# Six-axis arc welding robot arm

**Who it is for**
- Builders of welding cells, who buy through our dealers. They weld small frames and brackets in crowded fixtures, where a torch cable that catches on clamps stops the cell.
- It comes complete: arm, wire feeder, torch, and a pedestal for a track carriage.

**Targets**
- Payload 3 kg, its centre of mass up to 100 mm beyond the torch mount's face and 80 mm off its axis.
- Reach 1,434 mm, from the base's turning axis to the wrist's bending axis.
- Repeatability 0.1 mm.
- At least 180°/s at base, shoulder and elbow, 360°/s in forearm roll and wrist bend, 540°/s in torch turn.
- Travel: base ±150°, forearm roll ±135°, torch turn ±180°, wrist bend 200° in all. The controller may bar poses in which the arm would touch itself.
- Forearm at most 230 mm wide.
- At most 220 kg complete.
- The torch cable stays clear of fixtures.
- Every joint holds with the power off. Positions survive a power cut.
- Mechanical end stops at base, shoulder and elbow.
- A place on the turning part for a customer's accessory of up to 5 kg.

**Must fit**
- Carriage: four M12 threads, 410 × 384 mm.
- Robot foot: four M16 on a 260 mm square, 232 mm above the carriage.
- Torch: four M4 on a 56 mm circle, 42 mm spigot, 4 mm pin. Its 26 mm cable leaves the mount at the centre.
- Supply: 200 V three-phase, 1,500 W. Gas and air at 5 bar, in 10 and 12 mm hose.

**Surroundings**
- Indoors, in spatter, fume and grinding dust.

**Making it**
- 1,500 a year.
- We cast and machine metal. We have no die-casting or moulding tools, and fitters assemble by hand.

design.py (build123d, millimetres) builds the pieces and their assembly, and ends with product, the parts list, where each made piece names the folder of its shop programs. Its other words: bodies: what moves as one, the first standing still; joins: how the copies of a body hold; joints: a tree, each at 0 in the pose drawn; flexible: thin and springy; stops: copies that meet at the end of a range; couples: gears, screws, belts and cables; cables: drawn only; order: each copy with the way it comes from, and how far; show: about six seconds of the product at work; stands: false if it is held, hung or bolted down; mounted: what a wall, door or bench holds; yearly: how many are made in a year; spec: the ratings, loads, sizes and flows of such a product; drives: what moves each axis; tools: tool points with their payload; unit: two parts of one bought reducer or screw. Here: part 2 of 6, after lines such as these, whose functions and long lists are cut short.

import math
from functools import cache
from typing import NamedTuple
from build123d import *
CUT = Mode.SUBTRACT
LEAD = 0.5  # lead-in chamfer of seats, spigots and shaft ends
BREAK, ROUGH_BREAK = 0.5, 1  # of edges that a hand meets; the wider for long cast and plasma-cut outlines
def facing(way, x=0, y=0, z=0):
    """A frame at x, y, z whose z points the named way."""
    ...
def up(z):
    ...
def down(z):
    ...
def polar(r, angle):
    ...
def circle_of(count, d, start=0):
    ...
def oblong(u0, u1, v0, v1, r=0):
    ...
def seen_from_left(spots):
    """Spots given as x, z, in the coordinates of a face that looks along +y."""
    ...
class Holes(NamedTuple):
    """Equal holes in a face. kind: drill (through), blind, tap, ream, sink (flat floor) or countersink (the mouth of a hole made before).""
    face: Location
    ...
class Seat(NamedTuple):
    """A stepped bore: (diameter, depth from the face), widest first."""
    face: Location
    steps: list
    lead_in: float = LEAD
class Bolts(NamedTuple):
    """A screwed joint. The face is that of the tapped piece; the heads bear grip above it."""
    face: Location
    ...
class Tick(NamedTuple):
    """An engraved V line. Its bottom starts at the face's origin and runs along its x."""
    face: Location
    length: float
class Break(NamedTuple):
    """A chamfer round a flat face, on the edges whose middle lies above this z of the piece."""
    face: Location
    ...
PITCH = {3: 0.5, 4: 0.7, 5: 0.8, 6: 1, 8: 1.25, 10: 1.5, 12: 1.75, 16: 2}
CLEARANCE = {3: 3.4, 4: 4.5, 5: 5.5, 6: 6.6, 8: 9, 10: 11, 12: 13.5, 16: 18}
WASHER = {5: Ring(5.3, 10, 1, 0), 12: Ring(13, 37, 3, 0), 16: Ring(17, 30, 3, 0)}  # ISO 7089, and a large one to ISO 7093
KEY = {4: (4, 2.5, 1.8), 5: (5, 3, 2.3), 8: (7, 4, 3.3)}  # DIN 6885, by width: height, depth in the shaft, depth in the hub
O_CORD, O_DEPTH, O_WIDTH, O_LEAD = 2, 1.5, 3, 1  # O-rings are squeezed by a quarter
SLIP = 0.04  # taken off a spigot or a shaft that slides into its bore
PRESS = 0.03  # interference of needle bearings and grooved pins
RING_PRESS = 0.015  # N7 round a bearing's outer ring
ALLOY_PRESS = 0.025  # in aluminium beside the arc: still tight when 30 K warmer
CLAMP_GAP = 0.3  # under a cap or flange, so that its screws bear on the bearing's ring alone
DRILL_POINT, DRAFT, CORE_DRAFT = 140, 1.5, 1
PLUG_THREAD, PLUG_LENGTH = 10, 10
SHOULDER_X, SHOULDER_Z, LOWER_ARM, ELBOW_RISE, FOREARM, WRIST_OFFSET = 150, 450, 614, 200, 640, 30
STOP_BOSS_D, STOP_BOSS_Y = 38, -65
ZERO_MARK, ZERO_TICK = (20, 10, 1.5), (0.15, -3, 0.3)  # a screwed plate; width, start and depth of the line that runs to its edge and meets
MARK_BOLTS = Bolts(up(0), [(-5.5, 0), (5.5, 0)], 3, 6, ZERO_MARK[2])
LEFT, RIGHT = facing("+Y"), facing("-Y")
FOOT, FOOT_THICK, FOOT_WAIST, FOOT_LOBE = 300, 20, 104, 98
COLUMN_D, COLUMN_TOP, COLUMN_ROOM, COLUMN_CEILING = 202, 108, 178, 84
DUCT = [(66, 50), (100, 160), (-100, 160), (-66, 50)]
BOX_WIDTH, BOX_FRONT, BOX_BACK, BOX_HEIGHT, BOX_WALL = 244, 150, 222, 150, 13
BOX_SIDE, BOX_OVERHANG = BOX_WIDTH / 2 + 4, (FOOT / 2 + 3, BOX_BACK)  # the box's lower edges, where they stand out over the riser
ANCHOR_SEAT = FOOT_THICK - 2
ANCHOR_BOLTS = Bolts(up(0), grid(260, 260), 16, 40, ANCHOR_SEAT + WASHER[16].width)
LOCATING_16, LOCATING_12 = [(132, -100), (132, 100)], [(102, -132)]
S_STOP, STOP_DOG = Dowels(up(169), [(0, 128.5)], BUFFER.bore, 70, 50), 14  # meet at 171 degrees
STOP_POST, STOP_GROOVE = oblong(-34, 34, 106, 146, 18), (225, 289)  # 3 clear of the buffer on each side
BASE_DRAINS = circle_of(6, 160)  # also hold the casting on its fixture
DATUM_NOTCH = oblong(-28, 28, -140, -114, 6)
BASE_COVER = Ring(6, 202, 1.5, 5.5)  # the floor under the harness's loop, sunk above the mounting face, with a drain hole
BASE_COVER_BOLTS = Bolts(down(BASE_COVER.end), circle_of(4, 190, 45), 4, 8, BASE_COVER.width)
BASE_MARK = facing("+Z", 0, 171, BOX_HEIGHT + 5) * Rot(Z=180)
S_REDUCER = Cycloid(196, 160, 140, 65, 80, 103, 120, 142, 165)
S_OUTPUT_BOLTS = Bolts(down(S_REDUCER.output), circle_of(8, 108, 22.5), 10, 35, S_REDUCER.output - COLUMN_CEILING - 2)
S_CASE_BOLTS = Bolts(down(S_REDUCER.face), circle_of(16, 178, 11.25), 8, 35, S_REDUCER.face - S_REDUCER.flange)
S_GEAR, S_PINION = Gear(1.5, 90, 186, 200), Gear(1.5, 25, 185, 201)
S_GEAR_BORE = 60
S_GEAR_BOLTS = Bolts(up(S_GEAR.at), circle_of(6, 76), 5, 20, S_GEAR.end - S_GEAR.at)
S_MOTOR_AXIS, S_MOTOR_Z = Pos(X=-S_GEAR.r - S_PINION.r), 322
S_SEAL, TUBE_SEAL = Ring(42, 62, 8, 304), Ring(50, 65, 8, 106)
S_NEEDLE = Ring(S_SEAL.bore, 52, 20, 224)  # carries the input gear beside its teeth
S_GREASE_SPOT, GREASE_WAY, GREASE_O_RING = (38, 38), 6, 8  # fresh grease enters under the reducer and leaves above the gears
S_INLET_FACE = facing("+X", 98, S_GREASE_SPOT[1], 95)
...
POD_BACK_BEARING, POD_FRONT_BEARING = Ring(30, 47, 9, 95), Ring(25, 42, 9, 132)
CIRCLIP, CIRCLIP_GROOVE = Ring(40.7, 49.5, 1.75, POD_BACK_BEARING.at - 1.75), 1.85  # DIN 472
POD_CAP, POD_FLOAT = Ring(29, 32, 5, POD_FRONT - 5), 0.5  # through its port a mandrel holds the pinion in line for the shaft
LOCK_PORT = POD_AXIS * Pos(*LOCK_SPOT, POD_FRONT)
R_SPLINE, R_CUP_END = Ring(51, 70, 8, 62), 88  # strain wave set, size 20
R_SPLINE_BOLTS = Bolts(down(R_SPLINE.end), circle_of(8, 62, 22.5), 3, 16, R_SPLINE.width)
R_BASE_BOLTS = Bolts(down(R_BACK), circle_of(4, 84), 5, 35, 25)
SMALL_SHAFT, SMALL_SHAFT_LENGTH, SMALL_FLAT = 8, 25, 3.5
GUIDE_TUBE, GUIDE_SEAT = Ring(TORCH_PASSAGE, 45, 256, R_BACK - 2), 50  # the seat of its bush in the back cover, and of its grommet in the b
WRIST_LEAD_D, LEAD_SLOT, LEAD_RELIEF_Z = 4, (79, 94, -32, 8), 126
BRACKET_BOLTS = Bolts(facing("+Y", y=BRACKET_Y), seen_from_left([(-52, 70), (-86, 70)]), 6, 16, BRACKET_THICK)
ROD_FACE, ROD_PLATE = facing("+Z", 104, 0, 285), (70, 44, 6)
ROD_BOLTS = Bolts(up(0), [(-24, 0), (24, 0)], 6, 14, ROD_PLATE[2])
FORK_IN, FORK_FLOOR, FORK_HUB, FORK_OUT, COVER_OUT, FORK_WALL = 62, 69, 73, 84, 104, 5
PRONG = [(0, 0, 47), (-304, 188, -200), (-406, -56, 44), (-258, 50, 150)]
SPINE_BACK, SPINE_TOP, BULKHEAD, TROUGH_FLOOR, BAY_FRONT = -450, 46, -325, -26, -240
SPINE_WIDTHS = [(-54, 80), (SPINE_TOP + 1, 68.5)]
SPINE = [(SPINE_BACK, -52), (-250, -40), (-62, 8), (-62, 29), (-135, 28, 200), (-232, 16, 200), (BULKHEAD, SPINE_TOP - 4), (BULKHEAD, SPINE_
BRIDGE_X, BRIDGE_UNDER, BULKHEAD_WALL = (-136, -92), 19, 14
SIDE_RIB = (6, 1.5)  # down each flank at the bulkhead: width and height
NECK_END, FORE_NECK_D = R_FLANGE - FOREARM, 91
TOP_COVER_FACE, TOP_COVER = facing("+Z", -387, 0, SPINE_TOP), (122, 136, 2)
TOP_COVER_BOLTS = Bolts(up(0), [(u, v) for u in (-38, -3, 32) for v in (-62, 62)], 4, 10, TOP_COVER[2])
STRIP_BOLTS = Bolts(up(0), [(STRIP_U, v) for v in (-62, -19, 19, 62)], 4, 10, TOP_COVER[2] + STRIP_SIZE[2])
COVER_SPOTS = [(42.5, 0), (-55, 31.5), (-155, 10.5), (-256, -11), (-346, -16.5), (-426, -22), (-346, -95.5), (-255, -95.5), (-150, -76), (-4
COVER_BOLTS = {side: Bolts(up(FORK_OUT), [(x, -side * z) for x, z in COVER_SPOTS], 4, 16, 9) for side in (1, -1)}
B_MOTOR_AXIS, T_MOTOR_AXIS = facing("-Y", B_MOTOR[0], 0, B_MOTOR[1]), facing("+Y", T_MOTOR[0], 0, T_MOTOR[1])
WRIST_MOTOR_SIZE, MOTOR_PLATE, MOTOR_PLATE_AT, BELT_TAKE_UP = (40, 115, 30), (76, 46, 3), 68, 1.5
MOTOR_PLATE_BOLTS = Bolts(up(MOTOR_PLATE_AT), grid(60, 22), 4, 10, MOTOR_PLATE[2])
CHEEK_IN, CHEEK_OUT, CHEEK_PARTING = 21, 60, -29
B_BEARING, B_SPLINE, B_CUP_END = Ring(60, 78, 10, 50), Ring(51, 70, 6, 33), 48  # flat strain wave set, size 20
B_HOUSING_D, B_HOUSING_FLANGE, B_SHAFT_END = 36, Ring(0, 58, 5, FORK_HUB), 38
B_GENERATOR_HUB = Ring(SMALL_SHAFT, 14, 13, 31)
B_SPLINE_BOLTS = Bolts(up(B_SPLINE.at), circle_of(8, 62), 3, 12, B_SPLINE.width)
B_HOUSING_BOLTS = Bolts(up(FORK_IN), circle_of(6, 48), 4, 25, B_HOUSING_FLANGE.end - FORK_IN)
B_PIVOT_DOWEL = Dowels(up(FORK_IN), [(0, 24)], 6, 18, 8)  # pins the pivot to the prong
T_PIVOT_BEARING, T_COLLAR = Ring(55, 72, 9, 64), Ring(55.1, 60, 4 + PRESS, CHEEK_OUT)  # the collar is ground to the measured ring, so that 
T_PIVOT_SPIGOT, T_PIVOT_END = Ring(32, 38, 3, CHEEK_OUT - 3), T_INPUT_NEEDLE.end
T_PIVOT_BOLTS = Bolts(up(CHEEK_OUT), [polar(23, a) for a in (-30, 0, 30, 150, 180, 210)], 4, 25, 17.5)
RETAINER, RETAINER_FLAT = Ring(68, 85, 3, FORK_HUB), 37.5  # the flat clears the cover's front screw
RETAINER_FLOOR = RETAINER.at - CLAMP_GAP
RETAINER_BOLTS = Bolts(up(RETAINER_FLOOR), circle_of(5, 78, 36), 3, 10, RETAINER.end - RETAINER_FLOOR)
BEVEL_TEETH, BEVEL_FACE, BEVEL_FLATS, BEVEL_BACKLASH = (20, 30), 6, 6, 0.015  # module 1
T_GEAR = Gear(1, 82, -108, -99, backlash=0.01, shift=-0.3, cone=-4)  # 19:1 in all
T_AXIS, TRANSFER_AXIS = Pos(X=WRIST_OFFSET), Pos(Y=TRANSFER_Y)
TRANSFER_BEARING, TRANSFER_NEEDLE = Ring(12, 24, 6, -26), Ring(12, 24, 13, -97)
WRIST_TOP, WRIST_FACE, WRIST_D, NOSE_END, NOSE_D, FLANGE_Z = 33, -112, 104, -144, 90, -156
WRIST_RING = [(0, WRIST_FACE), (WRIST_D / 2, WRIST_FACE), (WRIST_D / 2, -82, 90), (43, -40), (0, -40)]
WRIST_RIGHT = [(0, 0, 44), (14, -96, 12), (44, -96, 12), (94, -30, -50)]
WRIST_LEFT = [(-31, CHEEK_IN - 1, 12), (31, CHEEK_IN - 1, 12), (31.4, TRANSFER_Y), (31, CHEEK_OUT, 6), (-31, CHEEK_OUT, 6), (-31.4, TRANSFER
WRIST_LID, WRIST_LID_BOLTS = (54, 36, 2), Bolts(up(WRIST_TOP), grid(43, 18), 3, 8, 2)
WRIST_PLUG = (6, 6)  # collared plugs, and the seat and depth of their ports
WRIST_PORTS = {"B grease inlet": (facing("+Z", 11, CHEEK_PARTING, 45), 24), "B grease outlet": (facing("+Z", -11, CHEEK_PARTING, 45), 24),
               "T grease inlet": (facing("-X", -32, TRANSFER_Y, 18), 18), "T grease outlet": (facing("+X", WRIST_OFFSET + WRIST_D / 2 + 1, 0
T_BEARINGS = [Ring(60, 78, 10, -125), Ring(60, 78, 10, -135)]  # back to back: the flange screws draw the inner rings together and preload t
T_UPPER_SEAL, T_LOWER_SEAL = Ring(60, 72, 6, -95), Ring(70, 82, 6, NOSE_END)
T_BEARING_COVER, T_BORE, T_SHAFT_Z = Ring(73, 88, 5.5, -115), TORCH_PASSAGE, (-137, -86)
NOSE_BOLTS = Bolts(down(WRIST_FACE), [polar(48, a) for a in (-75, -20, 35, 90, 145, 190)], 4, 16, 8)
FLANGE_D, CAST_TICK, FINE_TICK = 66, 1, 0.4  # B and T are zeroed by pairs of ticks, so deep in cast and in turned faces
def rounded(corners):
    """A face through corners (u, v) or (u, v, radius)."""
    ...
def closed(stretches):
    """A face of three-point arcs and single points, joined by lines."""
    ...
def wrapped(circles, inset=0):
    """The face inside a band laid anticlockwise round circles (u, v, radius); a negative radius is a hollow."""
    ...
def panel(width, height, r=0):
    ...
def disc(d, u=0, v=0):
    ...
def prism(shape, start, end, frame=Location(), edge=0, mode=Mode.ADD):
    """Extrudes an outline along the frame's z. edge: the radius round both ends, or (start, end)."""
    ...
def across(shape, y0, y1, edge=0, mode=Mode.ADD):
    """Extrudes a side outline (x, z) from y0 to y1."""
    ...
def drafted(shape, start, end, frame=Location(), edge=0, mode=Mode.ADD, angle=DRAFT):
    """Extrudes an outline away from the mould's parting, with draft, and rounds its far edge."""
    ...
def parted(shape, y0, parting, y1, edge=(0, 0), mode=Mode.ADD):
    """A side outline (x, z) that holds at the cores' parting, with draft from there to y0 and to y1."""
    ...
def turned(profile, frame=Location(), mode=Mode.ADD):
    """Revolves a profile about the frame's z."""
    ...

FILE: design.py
def pilot(holes):
    """Diameter and depth of the drill that makes a blind hole, or goes before a tap, reamer or countersink."""
    if holes.kind == "blind":
        return holes.d, holes.depth
    if holes.kind == "tap":
        return round(holes.d - PITCH[holes.d] + 0.01, 1), holes.depth + 2 * PITCH[holes.d]
    return round(holes.d - (0.2 if holes.d <= 13 else 0.5), 1), holes.depth + 1


def machine(features):
    """Cuts chamfers, ticks, seats and holes."""
    for f in features.values():
        if isinstance(f, Break):
            chamfer(f.outline(faces()).edges().filter_by(f.takes), f.width)
            continue
        if isinstance(f, Tick):
            flank = Plane.YZ * rounded([(0, 0), (2, 2), (0, 2)])
            ends = [Pos(X=x) * Solid.revolve(Rot(Z=turn) * flank, 180, Axis.Z) for x, turn in ((0, 0), (f.length, 180))]
            add(f.face * (Solid.extrude(Plane.YZ * rounded([(0, 0), (2, 2), (-2, 2)]), (f.length, 0, 0)) + ends), mode=CUT)
            continue
        if isinstance(f, Seat):
            profile, level = ([(0, 0), (f.steps[0][0] + 2 * f.lead_in, 0)], f.lead_in) if f.lead_in else ([(0, 0)], 0)
            for d, depth in f.steps:
                profile, level = profile + [(d, -level), (d, -depth)], depth
            turned(profile + [(0, -level)], f.face, CUT)
            continue
        profile = [(0, 0), (f.d / 2, 0), (f.d / 2, -f.depth), (0, -f.depth)]
        if f.kind == "countersink":
            profile[1] = (f.d / 2 + f.depth, 0)
        if f.kind in ("blind", "tap", "ream"):
            d, depth = pilot(f)
            profile[3:] = [(d / 2, -f.depth), (d / 2, -depth)] * (d < f.d) + [(0, -depth - d / 2 / math.tan(math.radians(DRILL_POINT / 2)))]
        tool = Solid.revolve(Plane.XZ * rounded(profile), 360, Axis.Z)
        add([f.face * Pos(*spot) * tool for spot in f.spots], mode=CUT)


def half_tooth(gear, r, shift=0):
    """Half the angle that a 20 degree involute tooth spans at a radius."""
    pressure = math.radians(20)
    a = math.acos(min(gear.r * math.cos(pressure) / r, 1))
    thickness = (math.pi / 2 + 2 * shift * math.tan(pressure)) * gear.module - gear.backlash
    return math.degrees(thickness / (2 * gear.r) + math.tan(pressure) - pressure - math.tan(a) + a)


def toothed(gear, z):
    """A gear's outline at a station, with a tooth on x. The tips are left long: the blank gives them."""
    shift = gear.shift_at(z)
    middle = gear.r + shift * gear.module
    root = middle - 1.25 * gear.module
    flank = [(r, half_tooth(gear, r, shift)) for r in (root, max(gear.r * math.cos(math.radians(20)), root), middle, middle + 1.1 * gear.module)]
    stretches = []
    for k in range(gear.teeth):
        rising, falling = ([polar(r, 360 * k / gear.teeth + side * half) for r, half in flank] for side in (-1, 1))
        stretches += [rising[:1], rising[1:], falling[:0:-1], falling[:1]]
    return Pos(Z=z) * closed(stretches)


def teeth(gear):
    """Cuts the tooth gaps into a turned blank."""
    near, far, width = toothed(gear, gear.at), toothed(gear, gear.end), gear.end - gear.at
    kept = Solid.make_loft([near.outer_wire(), far.outer_wire()], True) if gear.cone else Solid.extrude(near, (0, 0, width))
    add(Pos(Z=gear.at) * Solid.make_cylinder(gear.tip / 2 + 2, width) - kept, mode=CUT)


def keyway(bore, width, start, end):
    prism(oblong(0, bore / 2 + KEY[width][2], -width / 2, width / 2), start, end, mode=CUT)


def key_outline(key, middle):
    """A round-ended key (width, length), seen along x."""
    width, length = key
    return wrapped([(0, middle + way * (length - width) / 2, width / 2) for way in (1, -1)])


def key_slot(shaft, key, middle):
    prism(key_outline(key, middle), shaft / 2 - KEY[key[0]][1], shaft, facing("+X"), mode=CUT)


def flat(start, end):
    """The driving flat of an 8 mm shaft."""
    prism(oblong(SMALL_FLAT, SMALL_SHAFT, -SMALL_SHAFT / 2, SMALL_SHAFT / 2), start, end, mode=CUT)


def two_flats(start, end):
    """The pair of flats that drives a bevel gear."""
    for angle in (0, 180):
        prism(oblong(BEVEL_FLATS / 2, SMALL_SHAFT, -SMALL_SHAFT / 2, SMALL_SHAFT / 2), start, end, Rot(Z=angle), mode=CUT)


def flatted_bore(start, end):
    half = math.sqrt((SMALL_SHAFT / 2) ** 2 - SMALL_FLAT ** 2)
    prism(closed([[(SMALL_FLAT, half), (-SMALL_SHAFT / 2, 0), (SMALL_FLAT, -half)]]), start, end, mode=CUT)


def flat_piece(outline, thickness, *bolts, windows=(), features=None):
    """A plate on z = 0 with clearance holes for the bolts."""
    with BuildPart() as plate:
        prism(outline, 0, thickness)
        for window in windows:
            prism(window, 0, thickness, mode=CUT)
        for b in bolts:
            with Locations(*b.spots):
                Hole(CLEARANCE[b.m] / 2)
        machine(features or {})
    return plate.part


def hat(length, width, height, flange, thickness, bolts):
    """A bent hat section along y, width and height inside, with an inner radius of one thickness."""
    t, w = thickness, width / 2
    half = [(w, height, t), (w, 0, 2 * t), (w + flange, 0), (w + flange, t), (w + t, t, t), (w + t, height + t, 2 * t)]
    with BuildPart() as strap:
        across(half + [(-c[0], *c[1:]) for c in half[::-1]], -length / 2, length / 2)
        machine({"screws": bolts.clear()})
    return strap.part


def repeated(bolts, spots):
    return bolts._replace(spots=[(u + a, v + b) for u, v in spots for a, b in bolts.spots])


def blend(builder, r):
    """Rounds the inside corners where the last feature meets the body."""
    fillet([e for e in builder.edges(Select.NEW) if e.is_interior], r)


# ---- Castings. Each has a body as it is moulded, and a table of what is machined into it.
BASE_CUTS = {
    "reducer seat": Seat(up(COLUMN_TOP), [(S_REDUCER.carrier, COLUMN_TOP - S_REDUCER.output)]),
    "screw seat": Seat(down(COLUMN_CEILING), [(132, 2)], lead_in=0),
    "reducer screws": S_OUTPUT_BOLTS.clear()._replace(face=up(S_REDUCER.output)),
    "anchor holes": Holes(up(FOOT_THICK), ANCHOR_BOLTS.spots, CLEARANCE[16], FOOT_THICK),
    "washer seats": Holes(up(FOOT_THICK), ANCHOR_BOLTS.spots, WASHER[16].d + 3, FOOT_THICK - ANCHOR_SEAT, "sink"),
    "large locating holes": Holes(up(FOOT_THICK), LOCATING_16, 16, FOOT_THICK + 1, "ream"),
    "small locating hole": Holes(up(FOOT_THICK), LOCATING_12, 12, FOOT_THICK + 1, "ream"),
    "drain holes": Holes(up(COLUMN_TOP), BASE_DRAINS, CLEARANCE[6], 34),
    "stop pin": S_STOP.tight(),
    "grease riser": Holes(up(S_REDUCER.output), [S_GREASE_SPOT], GREASE_WAY, S_REDUCER.output - S_INLET_FACE.position.Z),
    "grease way": Holes(S_INLET_FACE, [(0, 0)], GREASE_WAY + 1, S_INLET_FACE.position.X - S_GREASE_SPOT[0] + GREASE_WAY, "blind"),
    "grease inlet": Holes(S_INLET_FACE, [(0, 0)], PLUG_THREAD, 14, "tap"),
    "earth screw": BASE_EARTH_BOLT.tapped(),
    "plate screws": PLATE_BOLTS.tapped().on(CONNECTOR_FACE),
    "cover recess": Seat(down(0), [(BASE_COVER.d + 2, BASE_COVER.end)], lead_in=0),
    "cover screws": BASE_COVER_BOLTS.tapped(),
    "mark screws": MARK_BOLTS.tapped().on(BASE_MARK),
}
BASE_EDGES = {"edge of the connector face": Break(CONNECTOR_FACE, ROUGH_BREAK)}


@cache
def base_body():
    half = FOOT / 2
    side = [(half, -half, 22), (half, -FOOT_LOBE + 14, 30), (FOOT_WAIST, 0, 130), (half, FOOT_LOBE - 14, 30)]
    star = [(*tuple(Vector(u, v).rotate(Axis.Z, 90 * k))[:2], r) for k in range(4) for u, v, r in side]
    inlet = S_INLET_FACE.position
    with BuildPart() as base:
        drafted(star, 0, FOOT_THICK, edge=3)
        drafted(disc(COLUMN_D), 0, COLUMN_TOP, Rot(Z=90), edge=4)
        blend(base, 12)
        drafted(DUCT, 0, COLUMN_TOP - 12, edge=8)
        blend(base, 4)
        drafted(oblong(60, inlet.X + 2.2, inlet.Y - 14, inlet.Y + 14, 5), 0, COLUMN_TOP - 2, edge=2)
        drafted(oblong(-BOX_SIDE, BOX_SIDE, BOX_FRONT - 4, BOX_BACK + 20, 14), 0, BOX_HEIGHT, edge=7)
        across(panel(400, 400), BOX_BACK, BOX_BACK + 20, mode=CUT)
        drafted(STOP_POST, COLUMN_TOP - 16, S_STOP.face.position.Z, edge=2)
        prism(oblong(-15, 15, 130, BOX_FRONT + 4), COLUMN_TOP - 16, BOX_HEIGHT - 8)
        drafted(panel(ZERO_MARK[0] + 6, ZERO_MARK[1] + 6, 3), -7, 0, BASE_MARK, edge=1.5)
        prism(disc(COLUMN_ROOM), 0, COLUMN_CEILING, edge=(0, 10), mode=CUT)
        across(oblong(*DUCT_WAY, 10), 40, BOX_FRONT + 20, mode=CUT)
        across(oblong(BOX_WALL - BOX_WIDTH / 2, BOX_WIDTH / 2 - BOX_WALL, BOX_WALL, BOX_HEIGHT - BOX_WALL, 9), BOX_FRONT + 9, BOX_BACK, edge=(4, 0), mode=CUT)
        prism(disc(70), COLUMN_CEILING, COLUMN_TOP, mode=CUT)
        prism(disc(16), -8, 0, BASE_EARTH_BOLT.face, edge=(0, 1))
    return base.part


def make_base():
    with BuildPart() as base:
        add(base_body())
        prism(DATUM_NOTCH, 0, 7, mode=CUT)
        machine(BASE_CUTS | BASE_EDGES)
        for side in (1, -1):
            across([(side * (BOX_SIDE + u * ROUGH_BREAK), v * ROUGH_BREAK) for u, v in ((-1, 0), (1, 0), (1, 2))], *BOX_OVERHANG, mode=CUT)
    return base.part


def motor_seat(face, seal, level):
    """Pilot, seal seat and shaft hole under a servo motor."""
    return Seat(face, [(SERVO_PILOT, 4), (seal.d, level - seal.at), (seal.bore + 4, level - seal.at + 4)])


RIM_SPOTS = seen_from_left([polar(SHOULDER_R - 6, a) for a in (30, 90, 150)])
HEAD_CUTS = {
    "S reducer seat": Seat(down(S_REDUCER.face), [(S_REDUCER.spigot, S_REDUCER.end - S_REDUCER.face + 2)], O_LEAD),
    "S reducer screws": S_CASE_BOLTS.tapped(),
    "S motor seat": Seat(S_MOTOR_AXIS * up(S_MOTOR_Z), [(SERVO_PILOT, 4), (S_SEAL.d, S_MOTOR_Z - S_SEAL.at), (S_NEEDLE.d + 1, S_MOTOR_Z - S_NEEDLE.end), (S_NEEDLE.d - PRESS, S_MOTOR_Z - S_NEEDLE.at)]),
    "S motor screws": SERVO_BOLTS.tapped().on(S_MOTOR_AXIS * up(S_MOTOR_Z)),
    "tube seat": Seat(down(S_GEAR.end + 10), [(TUBE_SEAL.bore, 14)]),
    "S grease outlet": Holes(S_PLUG_FACE, [(0, 0)], PLUG_THREAD, 27, "tap"),
    "S vent": Holes(S_VENT_FACE, [(0, 0)], PLUG_THREAD, 15, "tap"),
    "tube screws": TUBE_BOLTS.tapped(),
    "L reducer seat": Seat(L_AXIS * down(L_REDUCER.face), [(L_REDUCER.spigot, L_REDUCER.end - L_REDUCER.face + 2)], O_LEAD),
    "L reducer screws": L_CASE_BOLTS.tapped().on(L_AXIS),
    "L motor seat": motor_seat(L_AXIS * up(L_MOTOR_Y), L_SEAL, L_MOTOR_Y),
    "L motor screws": SERVO_BOLTS.tapped().on(L_AXIS * up(L_MOTOR_Y)),
    "L grease outlets": Holes(L_AXIS * up(L_MOTOR_Y), L_PLUGS, PLUG_THREAD, 21, "tap"),
    "L stop pin": L_STOP.tight(),
    "accessory threads": Holes(L_AXIS * up(SHOULDER_RIM_Y), RIM_SPOTS, 4, 8, "tap"),
    "zeroing hole": Holes(facing("-Y", SHOULDER_X, MARK_Y[0], 568), [(0, 0)], 16, 20),
    "gauge pin hole": Holes(facing("-Y", SHOULDER_X, MARK_Y[0], 562), [(19, 0)], 4, 20),
    "head mark screws": MARK_BOLTS.tapped().on(HEAD_MARK),
    "skirt mark screws": MARK_BOLTS.tapped().on(SKIRT_MARK),
    "clamp threads": BLANKING_BOLTS._replace(spots=[*BLANKING_BOLTS.spots, OPEN_THREAD]).tapped().on(L_AXIS),
    "pad screws": PAD_BOLTS.tapped().on(PAD_FACE),
    "drain holes": Holes(up(TUB_FLOOR), HEAD_DRAINS, CLEARANCE[6], TUB_FLOOR - SKIRT_Z[0]),
    "cable tie holes": Holes(facing("-Y", y=-58), HEAD_TIE_HOLES, CLEARANCE[6], 32),
    **{f"{name} lifting eye": Holes(face, [(0, 0)], EYE_THREAD, 20, "tap") for name, face in zip(("left", "right"), EYE_FACES)},
    "bung seat": Seat(GUSSET_WAY, BUNG_SEAT),
    "bung screws": GUSSET_BOLTS.tapped(),
}
TOWER_TIES = HEAD_CUTS["cable tie holes"]._replace(face=facing("-Y", y=L_REDUCER.face), spots=HEAD_TIE_HOLES[:2])
HEAD_MOUTHS = {
    "zeroing hole's entry": HEAD_CUTS["zeroing hole"].entry(), "zeroing hole's exit": HEAD_CUTS["zeroing hole"].exit(MARK_Y[1] - MARK_Y[0]),
    "tie holes' entries": TOWER_TIES.entry(), "tie holes' exits": TOWER_TIES.exit(TOWER_FLOOR - L_REDUCER.face),
    "skirt's drains": HEAD_CUTS["drain holes"]._replace(spots=HEAD_DRAINS[1:]).entry(TUB_FLOOR - SKIRT_Z[2]),
}

@cache
def head_body():
    low, step, top = SKIRT_Z
    with BuildPart() as tower:
        parted(wrapped(TOWER, -1), L_REDUCER.face, 0, 120, edge=(5, 0))
        parted(wrapped(TOWER, RIM - 1), TOWER_FLOOR, 120, 120, edge=(4, 0), mode=CUT)
        prism(TOWER_SWEEP, -50, 300, facing("+X"), mode=CUT)
        prism(disc(2 * SHOULDER_R - 6), L_REDUCER.face + 8, L_MOTOR_Y - 8, L_AXIS)
        prism(disc(2 * SHOULDER_R - 28), 0, L_MOTOR_Y, L_AXIS, edge=(0, 2))
        for spot in RIM_SPOTS:
            prism(disc(11, *spot), 0, SHOULDER_RIM_Y, L_AXIS)
        prism(oblong(0, 300, -20, 200), 200, TUB_TOP - 14, mode=CUT)
    with BuildPart() as tub:
        prism(TUB_HIGH, TUB_TOP - 12, SIDE_WALL_TOP)
        loft([Pos(Z=top - 2) * rounded(TUB_LOW), Pos(Z=TUB_TOP - 12) * rounded(TUB_HIGH)], ruled=True)
        across(SIDE_WING, *SIDE_WALL_Y, edge=5)
        across([(SIDE_WALL_FRONT, 500), (SIDE_WALL_FRONT, TUB_TOP, 34), (300, TUB_TOP), (300, 500)], -200, 200, mode=CUT)
        prism([(SIDE_WALL_Y[0], 500), (SIDE_WALL_Y[0], TUB_TOP - 6, 20), (-200, TUB_TOP - 6), (-200, 500)], -100, 54, facing("+X"), mode=CUT)
        loft([Pos(Z=TUB_FLOOR) * rounded(TUB_ROOM[0]), Pos(Z=TUB_TOP - 6) * rounded(TUB_ROOM[1]), Pos(Z=500) * rounded(TUB_ROOM[1])], ruled=True, mode=CUT)
        prism(oblong(0, 300, -200, 0), TUB_TOP - 6, 500, mode=CUT)
    with BuildPart() as head:
        turned([(0, S_REDUCER.face), (NECK_D, S_REDUCER.face, 1), (NECK_D, low), (SKIRT_D, low, 2), (SKIRT_D, step, 1), (SKIRT_D - 4, step), (SKIRT_D - 5, top, 3), (0, top)], Rot(Z=-90))
        add(tub.part)
        blend(head, 4)
        prism(disc(S_GEAR.tip + 34), top - 2, TUB_FLOOR - 1, edge=(0, 10))
        add(tower.part)
        prism(GUSSET, -GUSSET_THICK / 2, GUSSET_THICK / 2, Pos(*GUSSET_AT) * Rot(Z=GUSSET_TURN) * RIGHT, edge=4)
        for u, v in PAD_BOLTS.spots:
            turned([(0, -12), (32, -12), (22, 0), (0, 0)], PAD_FACE * Pos(u, v))
        prism(disc(30), -38, 0, EYE_FACES[0], edge=(10, 2))
        prism(panel(EYE_POST, EYE_POST, 5), -140, 0, EYE_FACES[1], edge=(4, 2))
        prism(disc(TUBE_CLAMP.d + 2), -GUSSET_BOSS, 0, GUSSET_WAY, edge=(3, 0))
        across(TYPE_PAD, SIDE_WALL_Y[1] - 8, SIDE_WALL_Y[1] + 1.5, edge=(0, 1))
        with Locations(WALL_DIMPLE * Pos(Z=12)):
            Sphere(15, mode=CUT)
        turned([(0, top - 2), (72, top - 2), (72, S_MOTOR_Z - 40), (86, S_MOTOR_Z - 16), (0, S_MOTOR_Z - 16)], S_MOTOR_AXIS)
        prism(panel(*S_MOTOR_PAD), S_MOTOR_Z - 17, S_MOTOR_Z, S_MOTOR_AXIS, edge=(3, 0))
        prism(disc(22), -16, 0, S_PLUG_FACE)
        blend(head, 3)
        prism(disc(TUBE_FLANGE + 1), top, TUB_FLOOR + 2)
        across(MARK_BLOCK, *MARK_Y, edge=2)
        blend(head, 3)
        across(SKIRT_LUG, -13, 13, edge=3)
        drafted(wrapped(L_STOP_LUG), STOP_BOSS_Y - L_REDUCER.face - 2, 0, L_STOP.face, edge=2)
        blend(head, 2)
        # Gear rooms, the stop buffer's groove and the flared mouth of the cable way
        prism(disc(S_GEAR.tip + 10), S_REDUCER.face, S_GEAR.end + 10, edge=(0, 4), mode=CUT)
        turned([(0, S_PINION.at - 3), (S_PINION.tip + 3.5, S_PINION.at - 3, 1), (S_SEAL.bore + 5, S_NEEDLE.at - 6), (S_SEAL.bore + 5, S_SEAL.at), (0, S_SEAL.at)], S_MOTOR_AXIS, CUT)
        drafted(disc(L_REDUCER.spigot - 7), L_REDUCER.face, L_SEAL.at - 4, L_AXIS, 4, CUT, CORE_DRAFT)
        turned([(STOP_GROOVE[0], low), (STOP_GROOVE[1], low), (STOP_GROOVE[1] - 1, top - 12, 3), (STOP_GROOVE[0] + 1, top - 12, 3)], mode=CUT)
        prism(oblong(STOP_GROOVE[0] / 2 - 3, STOP_GROOVE[1] / 2 + 1, -STOP_DOG / 2, STOP_DOG / 2), low, top - 2)
        turned([(0, -13), (BUNG_BORE - 4, -13), (BUNG_BORE + 22, -34), (0, -34)], GUSSET_WAY, CUT)
    return head.part


def make_head():
    with BuildPart() as head:
        add(head_body())
        machine(HEAD_CUTS | HEAD_MOUTHS)
    return head.part


def cap_bolts(cap):
    return Bolts(up(0), circle_of(4, sum(cap) / 2, 45), 4, 8, CAP_THICK)


ARM_ENDS = {"L": (0, L_REDUCER, L_OUTPUT_BOLTS, L_CAP), "U": (LOWER_ARM, U_REDUCER, U_OUTPUT_BOLTS, U_CAP)}
ARM_CUTS = {name: cut for axis, (z, reducer, bolts, cap) in ARM_ENDS.items() for name, cut in {
    f"{axis} reducer seat": Seat(facing("+Y", 0, ARM_HUB_Y, z), [(reducer.carrier, ARM_HUB_Y - reducer.output)]),
    f"{axis} screw seat": Seat(Pos(Z=z) * LEFT * HUB_SEAT * up(2), [(cap[0] - 6, 2)], lead_in=0),
    f"{axis} grease inlet": Holes(facing("+Y", 0, reducer.output, z), [(0, 0)], PLUG_THREAD, HUB_WALL + 6, "tap"),
    f"{axis} reducer screws": bolts._replace(grip=HUB_WALL).clear().on(Pos(Z=z) * LEFT),
    f"{axis} cap screws": cap_bolts(cap).tapped().on(facing("-Y", 0, ARM_OUTER, z))}.items()}
ARM_CUTS |= {
    "L dowel": L_DOWEL.tight().on(LEFT),
    "U dowel": U_DOWEL.tight().on(Pos(Z=LOWER_ARM) * LEFT),
    "earth screw": ARM_EARTH_BOLT.tapped(12),
    "guard screws": GUARD_BOLTS.tapped(12).on(GUARD_FACE),
    "saddle screws": repeated(SADDLE_BOLTS, SADDLE_SPOTS).tapped(12).on(GUARD_FACE),
    "accessory thread": Holes(facing("+Y", y=ARM_INNER + 5), seen_from_left(ARM_BOSSES[:1]), 10, 9, "tap"),
    "gauge threads": Holes(facing("+Y", y=ARM_INNER + ARM_PAD[2]), seen_from_left([(-13, z) for z in ARM_PADS]), 4, 8, "tap"),
    "mark screws": MARK_BOLTS.tapped().on(ARM_MARK),
    "zeroing hole": Holes(facing("+Y", 0, ARM_INNER + ARM_PAD[2], LOWER_ARM - U_GAUGE_R), [(0, 0)], U_GAUGE_PIN[1], 8, "ream"),
}


@cache
def lower_arm_body():
    with BuildPart() as room:
        across(wrapped(ARM_OUTLINE, ARM_WALL), ARM_OUTER + ARM_WALL, ARM_INNER - ARM_WALL, edge=5)
        for z, _, _, cap in ARM_ENDS.values():
            across(disc(cap[1] + 24, 0, z), ARM_OUTER, ARM_OUTER + ARM_WALL + 2, mode=CUT)
        for z in ARM_RIBS:
            prism(panel(300, 400), z - 4, z + 4, mode=CUT)
            prism(oblong(-22, 38, ARM_OUTER + 17, ARM_INNER - 17, 10), z - 4, z + 4)
    with BuildPart() as arm:
        drafted(wrapped(ARM_OUTLINE), -ARM_PARTING, -ARM_OUTER, RIGHT, edge=3)
        drafted(wrapped(ARM_OUTLINE), -ARM_PARTING, -ARM_INNER, RIGHT, edge=7)
        for z, reducer, _, _ in ARM_ENDS.values():
            turned([(0, ARM_INNER - 8), (reducer.carrier + 20, ARM_INNER - 8), (reducer.carrier + 16, ARM_HUB_Y, 1), (0, ARM_HUB_Y)], Pos(Z=z) * LEFT)
        for dog in L_DOGS:
            drafted(wrapped([(*polar(r, dog), DOG_WIDTH / 2) for r in (L_REDUCER.carrier / 2, DOG_REACH)]), -ARM_PARTING, 1 - ARM_HUB_Y, RIGHT, edge=2)
        for spot in ARM_BOSSES:
            drafted(disc(21, *spot), 6 - ARM_INNER, -5 - ARM_INNER, RIGHT, edge=2)
            blend(arm, 2)
        for z in ARM_PADS:
            drafted(Pos(Y=z) * panel(*ARM_PAD[:2], 4), 2 - ARM_INNER, -ARM_PAD[2] - ARM_INNER, RIGHT, edge=2)
            blend(arm, 3)
        add(room.part, mode=CUT)
        for z, _, _, cap in ARM_ENDS.values():
            across(disc(cap[0], 0, z), ARM_OUTER, ARM_OUTER + ARM_WALL + 6, mode=CUT)
    return arm.part


def make_lower_arm():
    with BuildPart() as arm:
        add(lower_arm_body())
        machine(ARM_CUTS)
    return arm.part


ELBOW_CUTS = {
    "U reducer seat": Seat(LEFT * down(U_REDUCER.face), [(U_REDUCER.spigot, U_REDUCER.end - U_REDUCER.face + 2)], O_LEAD),
    "U reducer screws": U_CASE_BOLTS.tapped().on(LEFT),
    "harness inlet": Seat(HARNESS_INLET, BUNG_SEAT),
    "spout screws": SPOUT_BOLTS.tapped().on(HARNESS_INLET),
    "U motor seat": motor_seat(LEFT * up(U_MOTOR_Y), L_SEAL, U_MOTOR_Y),
    "U motor screws": SERVO_BOLTS.tapped().on(LEFT * up(U_MOTOR_Y)),
    "U grease outlet": Holes(U_PLUG_FACE, [(0, 0)], PLUG_THREAD, 33, "tap"),
    "U stop pins": U_STOPS.tight(),
    "zeroing hole": Holes(MARK_LUG_FACE, [(0, 0)], U_GAUGE_PIN[0], 20, "ream"),
    "socket plate screws": SOCKET_BOLTS.tapped(),
    "junction cover screws": JUNCTION_BOLTS.tapped(),
    "bracket screws": BRACKET_BOLTS.tapped(),
    "R bearing seat": Seat(R_AXIS * up(R_FRONT), [(R_BEARING.d, R_FRONT - R_BEARING.at), (R_GEAR.tip + 5, R_FRONT - R_BACK_SEAL.end - 1), (R_BACK_SEAL.d, R_FRONT - R_BACK_SEAL.at)]),
    "R cap screws": R_CAP_BOLTS.tapped().on(R_AXIS),
    "R reducer seat": Seat(POD_AXIS * down(R_BACK), [(R_SPLINE.d, R_SPLINE.end - R_BACK), (54, R_CUP_END + 2 - R_BACK), (POD_BACK_BEARING.d - RING_PRESS, POD_BACK_BEARING.end - R_BACK), (43, POD_ROOM.at - R_BACK)]),
    "circlip groove": Seat(POD_AXIS * down(CIRCLIP.end - CIRCLIP_GROOVE), [(CIRCLIP.d, CIRCLIP_GROOVE)], lead_in=0),
    "pinion bearing seat": Seat(POD_AXIS * down(POD_ROOM.end), [(POD_FRONT_BEARING.d, POD_FRONT_BEARING.end + POD_FLOAT - POD_ROOM.end)], lead_in=0),
    "pinion port": Seat(POD_AXIS * up(POD_FRONT), [(POD_CAP.d, POD_FRONT - POD_FRONT_BEARING.end)]),
    "R spline screws": R_SPLINE_BOLTS.tapped().on(POD_AXIS),
    "R motor base screws": R_BASE_BOLTS.tapped().on(POD_AXIS),
    "back cover screws": BACK_COVER_BOLTS.tapped().on(R_AXIS),
    "R grease inlet": Holes(POD_PLUG_FACE, [(0, 0)], PLUG_THREAD, 15, "tap"),
    "lock screw port": Holes(LOCK_PORT, [(0, 0)], PLUG_THREAD, POD_FRONT - POD_ROOM.end + 4, "tap"),
    "R plug seat": Holes(R_VENT_FACE * up(R_VENT_SUNK), [(0, 0)], 16, R_VENT_SUNK, "sink"),
    "R grease outlet": Holes(R_VENT_FACE, [(0, 0)], PLUG_THREAD, 18, "tap"),
    "rod screws": ROD_BOLTS.tapped().on(ROD_FACE),
}
ELBOW_EDGES = {"edge of the R back face": Break(R_AXIS * down(R_BACK), above=ELBOW_RISE)}  # the pod's round end is left as cast, under the motor base
ELBOW_MOUTHS = {"zeroing hole's entry": ELBOW_CUTS["zeroing hole"].entry(), "zeroing hole's exit": ELBOW_CUTS["zeroing hole"].exit(MARK_LUG_THICK), "R plug seat's mouth": ELBOW_CUTS["R plug seat"].entry(width=ROUGH_BREAK)}


@cache
def elbow_body():
    with BuildPart() as casing:
        parted(wrapped(ELBOW_OUTLINE, -1.5), U_REDUCER.face, 0, ELBOW_SIDE, edge=(4, 3))
        turned(R_HOUSING, R_AXIS * Rot(Z=-90))
        prism(oblong(R_BACK + 1, 144, U_REDUCER.face + 2, 50, 8), 100, 160)
        prism(wrapped(POD_OUTLINE), R_BACK, POD_FRONT, R_AXIS, edge=(0, 9))
        for face in (POD_PLUG_FACE, U_PLUG_FACE):
            prism(disc(22), -12, 0, face, edge=(0, 2))
        for u, v in ROD_BOLTS.spots:
            prism(oblong(u - 11, u + 11, -20, 20, 5), -24, 0, ROD_FACE)
        across(BRACKET_LUG, BRACKET_Y - 22, BRACKET_Y - 3, edge=4)
        blend(casing, 3)
        for spot in BRACKET_BOLTS.spots:
            prism(disc(15, *spot), -8, 0, BRACKET_BOLTS.face)
        across(MARK_LUG, MARK_LUG_FACE.position.Y - MARK_LUG_THICK, MARK_LUG_FACE.position.Y, edge=3)
        blend(casing, 4)
        front, back = U_STOPS.spots
        for boss in (disc(STOP_BOSS_D, *front), wrapped([(*spot, STOP_BOSS_D / 2) for spot in (back, U_STOP_ROOT)])):
            drafted(boss, STOP_BOSS_Y - U_REDUCER.face - 15, 0, U_STOPS.face, edge=2)
        prism(disc(SPOUT_FLANGE), -14, 0, HARNESS_INLET)
        across(JUNCTION_PAD, ELBOW_SIDE - 4, JUNCTION_FACE)
        parted(disc(2 * (ELBOW_R - RIM)), U_MOTOR_Y - 2, ELBOW_SIDE, ELBOW_SIDE, mode=CUT)
        fillet(casing.edges(Select.LAST).group_by(Axis.Y)[-1], ROUGH_BREAK)
        across(disc(2 * (ELBOW_R - RIM) - 10), U_MOTOR_Y - 3, U_MOTOR_Y)
        # Gear rooms and cable ways
        parted(disc(U_REDUCER.spigot - 7), U_REDUCER.face, U_REDUCER.face, L_SEAL.at - 4, edge=(0, 6), mode=CUT)
        across(wrapped(JUNCTION), JUNCTION_FLOOR, JUNCTION_FACE, edge=(3, 0), mode=CUT)
        prism(oblong(*OUTLET, 5), OUTLET_X - 8, OUTLET_X + 16, facing("+X"), mode=CUT)
        prism(disc(R_CHAMBER), R_BACK, R_FRONT, R_AXIS, mode=CUT)
        prism(wrapped([(*POD_SPOT, POD_ROOM.d / 2), (0, 0, POD_ROOM.d / 2)]), POD_ROOM.at, POD_ROOM.end, R_AXIS, edge=2, mode=CUT)
        prism(oblong(*LEAD_SLOT, 6), 50, 160, mode=CUT)
        prism([(-34, 50, 4), (66, 50, 4), (66, 76, 6), (38, 88, 20), (20, 108, 5), (-34, 108, 5)], 79, 134, facing("+X"), edge=3, mode=CUT)
        across([(70, 32, 3), (90, 32, 3), (90, 66, 3), (44, 66, 3)], JUNCTION_FLOOR, 38, mode=CUT)
        across(SHELF, *SHELF_Y)
    return casing.part


def make_elbow_casing():
    with BuildPart() as casing:
        add(elbow_body())
        across(wrapped(JUNCTION, -REBATE_WIDTH), JUNCTION_FACE - REBATE_DEPTH, JUNCTION_FACE, mode=CUT)
        machine(ELBOW_CUTS | ELBOW_EDGES | ELBOW_MOUTHS)
    return casing.part


SIDES = {1: LEFT, -1: RIGHT}
MOTOR_POCKET = (MOTOR_PLATE[0] + 2 * BELT_TAKE_UP, MOTOR_PLATE[1] + 0.6, 14)
FOREARM_CUTS = {
    "R pilot": Seat(facing("-X", NECK_END), [(R_PILOT, 5)]),
    "R screws": FOREARM_BOLTS.tapped().on(facing("+X", -FOREARM)),
    "R dowel": FOREARM_DOWEL.mate().on(facing("+X", -FOREARM)),
    "T pivot seat": Seat(LEFT * up(RETAINER_FLOOR), [(T_PIVOT_BEARING.d - ALLOY_PRESS, RETAINER_FLOOR - T_PIVOT_BEARING.at), (RETAINER.bore, RETAINER_FLOOR - FORK_IN)]),
    "retainer screws": RETAINER_BOLTS.tapped().on(LEFT),
    "B housing seat": Seat(RIGHT * up(FORK_HUB), [(B_HOUSING_D, FORK_HUB - FORK_IN)]),
    "B housing screws": Holes(RIGHT * up(FORK_HUB), B_HOUSING_BOLTS.spots, CLEARANCE[4], FORK_HUB - FORK_IN),
    "B pivot dowel": Holes(RIGHT * up(FORK_HUB), B_PIVOT_DOWEL.spots, B_PIVOT_DOWEL.d, FORK_HUB - FORK_IN + 1, "ream"),
    "tooling hole": Holes(LEFT * up(FORK_FLOOR), seen_from_left([(-300, -56)]), 6, FORK_FLOOR - FORK_IN + 1, "ream"),
    "B zero tick": Tick(facing("+Z", 0, -FORK_OUT - 2, PRONG[0][2] - CAST_TICK) * Rot(Z=90), FORK_OUT - FORK_IN + 4),
    "B motor screws": MOTOR_PLATE_BOLTS.tapped().on(B_MOTOR_AXIS),
    "T motor screws": MOTOR_PLATE_BOLTS.tapped().on(T_MOTOR_AXIS),
    "left cover screws": COVER_BOLTS[1].tapped().on(LEFT),
    "right cover screws": COVER_BOLTS[-1].tapped().on(RIGHT),
    "top cover screws": TOP_COVER_BOLTS.tapped().on(TOP_COVER_FACE),
    "strip screws": STRIP_BOLTS.tapped().on(TOP_COVER_FACE),
}


def retainer_outline(inset=0, corner=7):
    """A disc with one flat toward +x."""
    r = RETAINER.d / 2
    angle = math.degrees(math.acos((RETAINER_FLAT - corner) / (r - corner)))
    upper, lower = ([Vector(polar(r - corner, side * angle)) + polar(corner - inset, side * angle * t) for t in (0, 0.5, 1)] for side in (1, -1))
    return closed([upper, [polar(r - inset, a) for a in (angle, 180, -angle)], lower[::-1]])

@cache
def forearm_body():
    with BuildPart() as bay:
        across(wrapped(PRONG, 1), -FORK_IN, FORK_IN)
        across([(BAY_FRONT, TROUGH_FLOOR, 12), (BAY_FRONT - 14, -120), (-500, -120), (-500, TROUGH_FLOOR)], -FORK_IN, FORK_IN, mode=Mode.INTERSECT)
    with BuildPart() as room:
        across(wrapped(PRONG, 7), -FORK_IN, FORK_IN)
        across([(BAY_FRONT - 7, TROUGH_FLOOR - 6, 6), (BAY_FRONT - 20, -120), (-500, -120), (-500, TROUGH_FLOOR - 6)], -FORK_IN, FORK_IN, mode=Mode.INTERSECT)
        prism(oblong(SPINE_BACK + 10, BULKHEAD + 1 - BULKHEAD_WALL, 6 - FORK_IN, FORK_IN - 6, 8), -50, SPINE_TOP)
    with BuildPart() as spine:
        loft([Pos(Z=z) * rounded(oblong(SPINE_BACK + 1, 100, -half, half, 16)) for z, half in SPINE_WIDTHS], ruled=True)
        loft([Pos(Z=z) * rounded(oblong(BULKHEAD - 1 - SIDE_RIB[0], BULKHEAD - 1, -half - SIDE_RIB[1], half + SIDE_RIB[1], 1)) for z, half in SPINE_WIDTHS], ruled=True)
        across(SPINE, -FORK_OUT, FORK_OUT, mode=Mode.INTERSECT)
        prism(oblong(BULKHEAD + 1, BRIDGE_X[0], -FORK_IN, FORK_IN, 9), -100, 100, mode=CUT)
        prism(oblong(BRIDGE_X[1], 100, -FORK_IN, FORK_IN, 26), -100, 100, mode=CUT)
        prism(oblong(-FORK_IN, FORK_IN, -100, BRIDGE_UNDER, 8), BRIDGE_X[0] - 20, 0, facing("+X"), mode=CUT)
    with BuildPart() as forearm:
        add(spine.part)
        add(bay.part)
        prism(disc(FORE_NECK_D), NECK_END, SPINE_BACK + 6, facing("+X"))
        for side, frame in SIDES.items():
            inner, floor, outer = (side * y for y in (FORK_IN, FORK_FLOOR, FORK_OUT))
            parted(wrapped(PRONG, -0.4), inner, inner, outer)
            parted(wrapped(PRONG, FORK_WALL), floor, outer, outer, mode=CUT)
            across(wrapped([(0, 0, 43), (-16, -4, 42.5)]), *sorted((floor, side * FORK_HUB)))
            for spot in COVER_BOLTS[side].spots:
                prism(disc(8.4, *spot), FORK_FLOOR, FORK_OUT, frame)
        add(room.part, mode=CUT)
        prism(disc(R_BORE), NECK_END, BULKHEAD - 20, facing("+X"), mode=CUT)
        prism(disc(GUIDE_SEAT), BULKHEAD - 20, BULKHEAD + 2, facing("+X"), mode=CUT)
        for axis in (B_MOTOR_AXIS, T_MOTOR_AXIS):
            prism(panel(WRIST_MOTOR_SIZE[0] + 8, WRIST_MOTOR_SIZE[0] + 3, 4), FORK_IN - 1, FORK_FLOOR, axis, mode=CUT)
    return forearm.part


def make_forearm():
    with BuildPart() as forearm:
        add(forearm_body())
        for axis in (B_MOTOR_AXIS, T_MOTOR_AXIS):
            prism(panel(*MOTOR_POCKET), MOTOR_PLATE_AT, FORK_OUT, axis, mode=CUT)
        prism(retainer_outline(-0.3), RETAINER_FLOOR, FORK_OUT, LEFT, mode=CUT)
        machine(FOREARM_CUTS)
    return forearm.part


def cover_cuts(side):
    return {"counterbores": COVER_BOLTS[side].sunk(COVER_OUT - FORK_OUT)._replace(d=10), "screw holes": COVER_BOLTS[side].clear()}


@cache
def cover_body(side):
    """The belt cover, open toward -z. Its screws sit in scallops of the rim."""
    crown = COVER_OUT - 4
    with BuildPart() as room:
        drafted(wrapped(PRONG, FORK_WALL - 0.5), FORK_OUT, crown, edge=2)
        for u, v in COVER_SPOTS:
            turned([(0, FORK_OUT), (11.5, FORK_OUT), (13.5, crown), (0, crown)], Pos(u, v) * Rot(Z=math.copysign(90, v + 40)), CUT)
    with BuildPart() as cover:
        drafted(wrapped(PRONG), FORK_OUT, COVER_OUT, edge=6)
        add(room.part, mode=CUT)
        if side > 0:
            mirror(about=Plane.XZ, mode=Mode.REPLACE)
    return cover.part


def side_cover(side):
    with BuildPart() as cover:
        add(cover_body(side))
        machine(cover_cuts(side))
    return cover.part


def make_left_cover():
    return side_cover(1)


def make_right_cover():
    return side_cover(-1)


WRIST_CUTS = {
    "B reducer seat": Seat(RIGHT * up(CHEEK_OUT), [(B_BEARING.d - ALLOY_PRESS, B_BEARING.width), (73, CHEEK_OUT - B_SPLINE.end), (B_SPLINE.d, CHEEK_OUT - B_SPLINE.at), (54, CHEEK_OUT - B_GENERATOR_HUB.at + 3)]),
    "B spline screws": B_SPLINE_BOLTS.tapped().on(RIGHT),
    "T pivot seat": Seat(LEFT * up(CHEEK_OUT), [(T_PIVOT_SPIGOT.d, T_PIVOT_SPIGOT.width + 2.5), (29, 12)]),
    "T pivot screws": T_PIVOT_BOLTS.tapped().on(LEFT),
    "tooling hole": Holes(LEFT * up(CHEEK_OUT), seen_from_left([(20, -60)]), 6, 6, "ream"),
    "B zero tick": Tick(facing("+Z", 0, -CHEEK_OUT - 2, WRIST_RIGHT[0][2] - CAST_TICK) * Rot(Z=90), 14),
    "bevel room": Seat(TRANSFER_AXIS * up(WRIST_TOP), [(33, WRIST_TOP - TRANSFER_BEARING.end - 1), (TRANSFER_BEARING.d - RING_PRESS, WRIST_TOP - TRANSFER_BEARING.at)]),
    "lid screws": WRIST_LID_BOLTS.tapped().on(TRANSFER_AXIS),
    "transfer hole": Holes(TRANSFER_AXIS * down(WRIST_FACE), [(0, 0)], 20, TRANSFER_BEARING.at - WRIST_FACE),
    "needle seat": Seat(TRANSFER_AXIS * down(WRIST_FACE), [(TRANSFER_NEEDLE.d - PRESS, TRANSFER_NEEDLE.end - WRIST_FACE)]),
    "T gear room": Seat(T_AXIS * down(WRIST_FACE), [(T_BEARING_COVER.d, T_BEARING_COVER.end - WRIST_FACE), (T_GEAR.tip + 1.5, T_UPPER_SEAL.at - WRIST_FACE - 1), (T_UPPER_SEAL.d, T_UPPER_SEAL.end - WRIST_FACE)]),
    "nose screws": NOSE_BOLTS.tapped().on(T_AXIS),
    **{name: Holes(face, [(0, 0)], WRIST_PLUG[0], depth, "tap") for name, (face, depth) in WRIST_PORTS.items()},
}


@cache
def wrist_body():
    with BuildPart() as ring:
        add(T_AXIS * Rot(Z=120) * revolve(Plane.XZ * rounded(WRIST_RING), Axis.Z, mode=Mode.PRIVATE))
        across([(100, -42), (-40, -72), (-40, 0), (100, 0)], -CHEEK_OUT, CHEEK_OUT, mode=CUT)
        fillet(ring.faces().sort_by(Axis.Z)[-1].edges(), 4)
    with BuildPart() as cheek:
        parted(wrapped(WRIST_RIGHT, -0.5), -CHEEK_OUT, CHEEK_PARTING, -CHEEK_IN, edge=(2, 6))
        prism([(-CHEEK_OUT - 1, -48), (-CHEEK_OUT + 4, -70, 60), (-26, WRIST_FACE), (-80, WRIST_FACE), (-80, -48)], -100, 100, facing("+X"), mode=CUT)
    with BuildPart() as wrist:
        add(ring.part)
        prism(WRIST_LEFT, WRIST_FACE, WRIST_TOP, edge=(0, 2))
        blend(wrist, 6)
        add(cheek.part)
        for face, _ in WRIST_PORTS.values():
            prism(disc(WRIST_PLUG[0] + 6), -8, 0, face)
        turned([(0, WRIST_FACE), (64, WRIST_FACE), (64, -82), (72, -56), (70, -44), (40, -22), (0, -22)], T_AXIS, CUT)
    return wrist.part


def make_wrist_body():
    with BuildPart() as wrist:
        add(wrist_body())
        machine(WRIST_CUTS)
    return wrist.part


NOSE_CUTS = {
    "bearing seat": Seat(up(WRIST_FACE), [(T_BEARING_COVER.d, WRIST_FACE - T_BEARING_COVER.at + CLAMP_GAP), (T_BEARINGS[0].d - ALLOY_PRESS, WRIST_FACE - T_BEARINGS[1].at), (T_BEARING_COVER.bore, WRIST_FACE - T_LOWER_SEAL.end)]),
    "seal seat": Seat(down(NOSE_END), [(T_LOWER_SEAL.d, T_LOWER_SEAL.width)]),
    "counterbores": NOSE_BOLTS.sunk(WRIST_FACE - NOSE_END)._replace(d=9),
    "screw holes": NOSE_BOLTS.clear(),
    "T zero tick": Tick(facing("-Z", T_LOWER_SEAL.d / 2 - 1, 0, NOSE_END + FINE_TICK), 7),
}


@cache
def nose_body():
    with BuildPart() as nose:
        turned([(0, NOSE_END), (NOSE_D, NOSE_END), (WRIST_D - 0.6, WRIST_FACE - 11), (WRIST_D, WRIST_FACE), (0, WRIST_FACE)], Rot(Z=120))
        drafted(WRIST_LEFT, WRIST_FACE, WRIST_FACE - 8, T_AXIS.inverse(), edge=4)
        prism(disc(T_BEARING_COVER.bore - 5), NOSE_END, WRIST_FACE, mode=CUT)
    return nose.part


def make_t_housing():
    with BuildPart() as nose:
        add(nose_body())
        machine(NOSE_CUTS)
    return nose.part


def seat_for(bore):
    """k5 under a bearing's inner ring."""
    return bore + 0.01


S_GEAR_PROFILE = [(S_GEAR_BORE, S_GEAR.at, LEAD), (S_GEAR.tip, S_GEAR.at), (S_GEAR.tip, S_GEAR.end), (S_GEAR_BORE, S_GEAR.end, LEAD)]
S_GEAR_CUTS = {"screw holes": S_GEAR_BOLTS.clear()}


def make_s_centre_gear():
    with BuildPart() as gear:
        turned(S_GEAR_PROFILE)
        teeth(S_GEAR)
        machine(S_GEAR_CUTS)
    return gear.part


S_SHAFT_END, S_PINION_TOP, S_RUN_OUT = S_MOTOR_Z - SERVO_SHAFT_LENGTH, S_MOTOR_Z - 5, 7
S_PINION_BOLT = Bolts(down(S_SHAFT_END), [(0, 0)], 5, 35, 25)
S_PINION_PROFILE = [(11, S_PINION.at), (S_PINION.tip, S_PINION.at, 1), (S_PINION.tip, S_PINION.end), (33, S_PINION.end + S_RUN_OUT), (33, S_NEEDLE.at - 4), (S_NEEDLE.bore, S_NEEDLE.at - 1), (S_NEEDLE.bore, S_NEEDLE.end + 1),
                    (33, S_NEEDLE.end + 10), (33, S_SHAFT_END - 16), (S_SEAL.bore, S_SHAFT_END - 4),
                    (S_SEAL.bore, S_PINION_TOP, 1), (SERVO_SHAFT, S_PINION_TOP, LEAD), (SERVO_SHAFT, S_SHAFT_END), (6, S_SHAFT_END), (6, S_SHAFT_END - S_PINION_BOLT.grip), (11, S_SHAFT_END - S_PINION_BOLT.grip)]
S_KEYWAY_FLOOR, S_KEYWAY_PATH = S_SHAFT_END + 2, [(5, 0), (SERVO_SHAFT / 2 + 2, 0)]


def make_s_input_gear():
    with BuildPart() as gear:
        turned(S_PINION_PROFILE)
        teeth(S_PINION._replace(end=S_PINION.end + S_RUN_OUT))
        prism(wrapped([(*spot, SERVO_KEY / 2) for spot in S_KEYWAY_PATH]), S_KEYWAY_FLOOR, S_PINION_TOP, mode=CUT)
    return gear.part


TUBE_D = TUBE_SEAL.bore - SLIP
TUBE_PROFILE = [(TUBE_BORE, TUBE_END, 1.5), (TUBE_D, TUBE_END, 1), (TUBE_D, TUBE_SEAT), (TUBE_FLANGE, TUBE_SEAT),
                (TUBE_FLANGE, TUBE_SOCKET.end, LEAD), (TUBE_SOCKET.d, TUBE_SOCKET.end, 1), (TUBE_SOCKET.d, TUBE_SOCKET.at), (TUBE_BORE, TUBE_SOCKET.at, 1)]
TUBE_CUTS = {"screw holes": TUBE_BOLTS._replace(grip=TUBE_SOCKET.end - TUBE_SEAT).clear()}


def turned_piece(profile, cuts=None):
    with BuildPart() as piece:
        turned(profile)
        machine(cuts or {})
    return piece.part


def make_cable_tube():
    return turned_piece(TUBE_PROFILE, TUBE_CUTS)


SPOUT_PROFILE = [(BUNG_BORE, 0, LEAD), (SPOUT_FLANGE, 0), (SPOUT_FLANGE, SPOUT_BOLTS.grip, LEAD), (SPOUT_D, SPOUT_BOLTS.grip, 1), (SPOUT_D, SPOUT_LENGTH, LEAD), (SPOUT_D - 3, SPOUT_LENGTH, LEAD), (BUNG_BORE, SPOUT_LENGTH - 8)]
SPOUT_CUTS = {"screw holes": SPOUT_BOLTS.clear()}


def make_harness_spout():
    return turned_piece(SPOUT_PROFILE, SPOUT_CUTS)


R_SHAFT_PROFILE = [(R_BORE, R_SHAFT_END, 2), (seat_for(R_BEARING.bore), R_SHAFT_END, LEAD), (seat_for(R_BEARING.bore), R_BEARING.end), (120, R_BEARING.end), (120, R_BEARING.end + 2), (R_FRONT_SEAL.bore, R_BEARING.end + 2),
                   (R_FRONT_SEAL.bore, R_FLANGE - 7, 1), (122, R_FLANGE - 7), (122, R_FLANGE, 1), (R_PILOT - SLIP, R_FLANGE), (R_PILOT - SLIP, R_FLANGE + 4, LEAD), (R_BORE, R_FLANGE + 4, LEAD)]
R_SHAFT_CUTS = {"gear screws": R_GEAR_BOLTS.tapped(), "forearm screws": FOREARM_BOLTS.clear(), "forearm dowel": FOREARM_DOWEL.tight(), "mark screws": MARK_BOLTS.tapped().on(R_MARK)}


GUIDE_TUBE_PROFILE = [(GUIDE_TUBE.bore, GUIDE_TUBE.at, LEAD), (GUIDE_TUBE.d, GUIDE_TUBE.at, LEAD), (GUIDE_TUBE.d, GUIDE_TUBE.end, LEAD), (GUIDE_TUBE.bore, GUIDE_TUBE.end, LEAD)]


def make_guide_tube():
    return turned_piece(GUIDE_TUBE_PROFILE)


def make_r_shaft():
    return turned_piece(R_SHAFT_PROFILE, R_SHAFT_CUTS)


R_GEAR_PILOT, R_SLEEVE_SEAT = R_BEARING.bore + SLIP, R_GEAR.at + 2
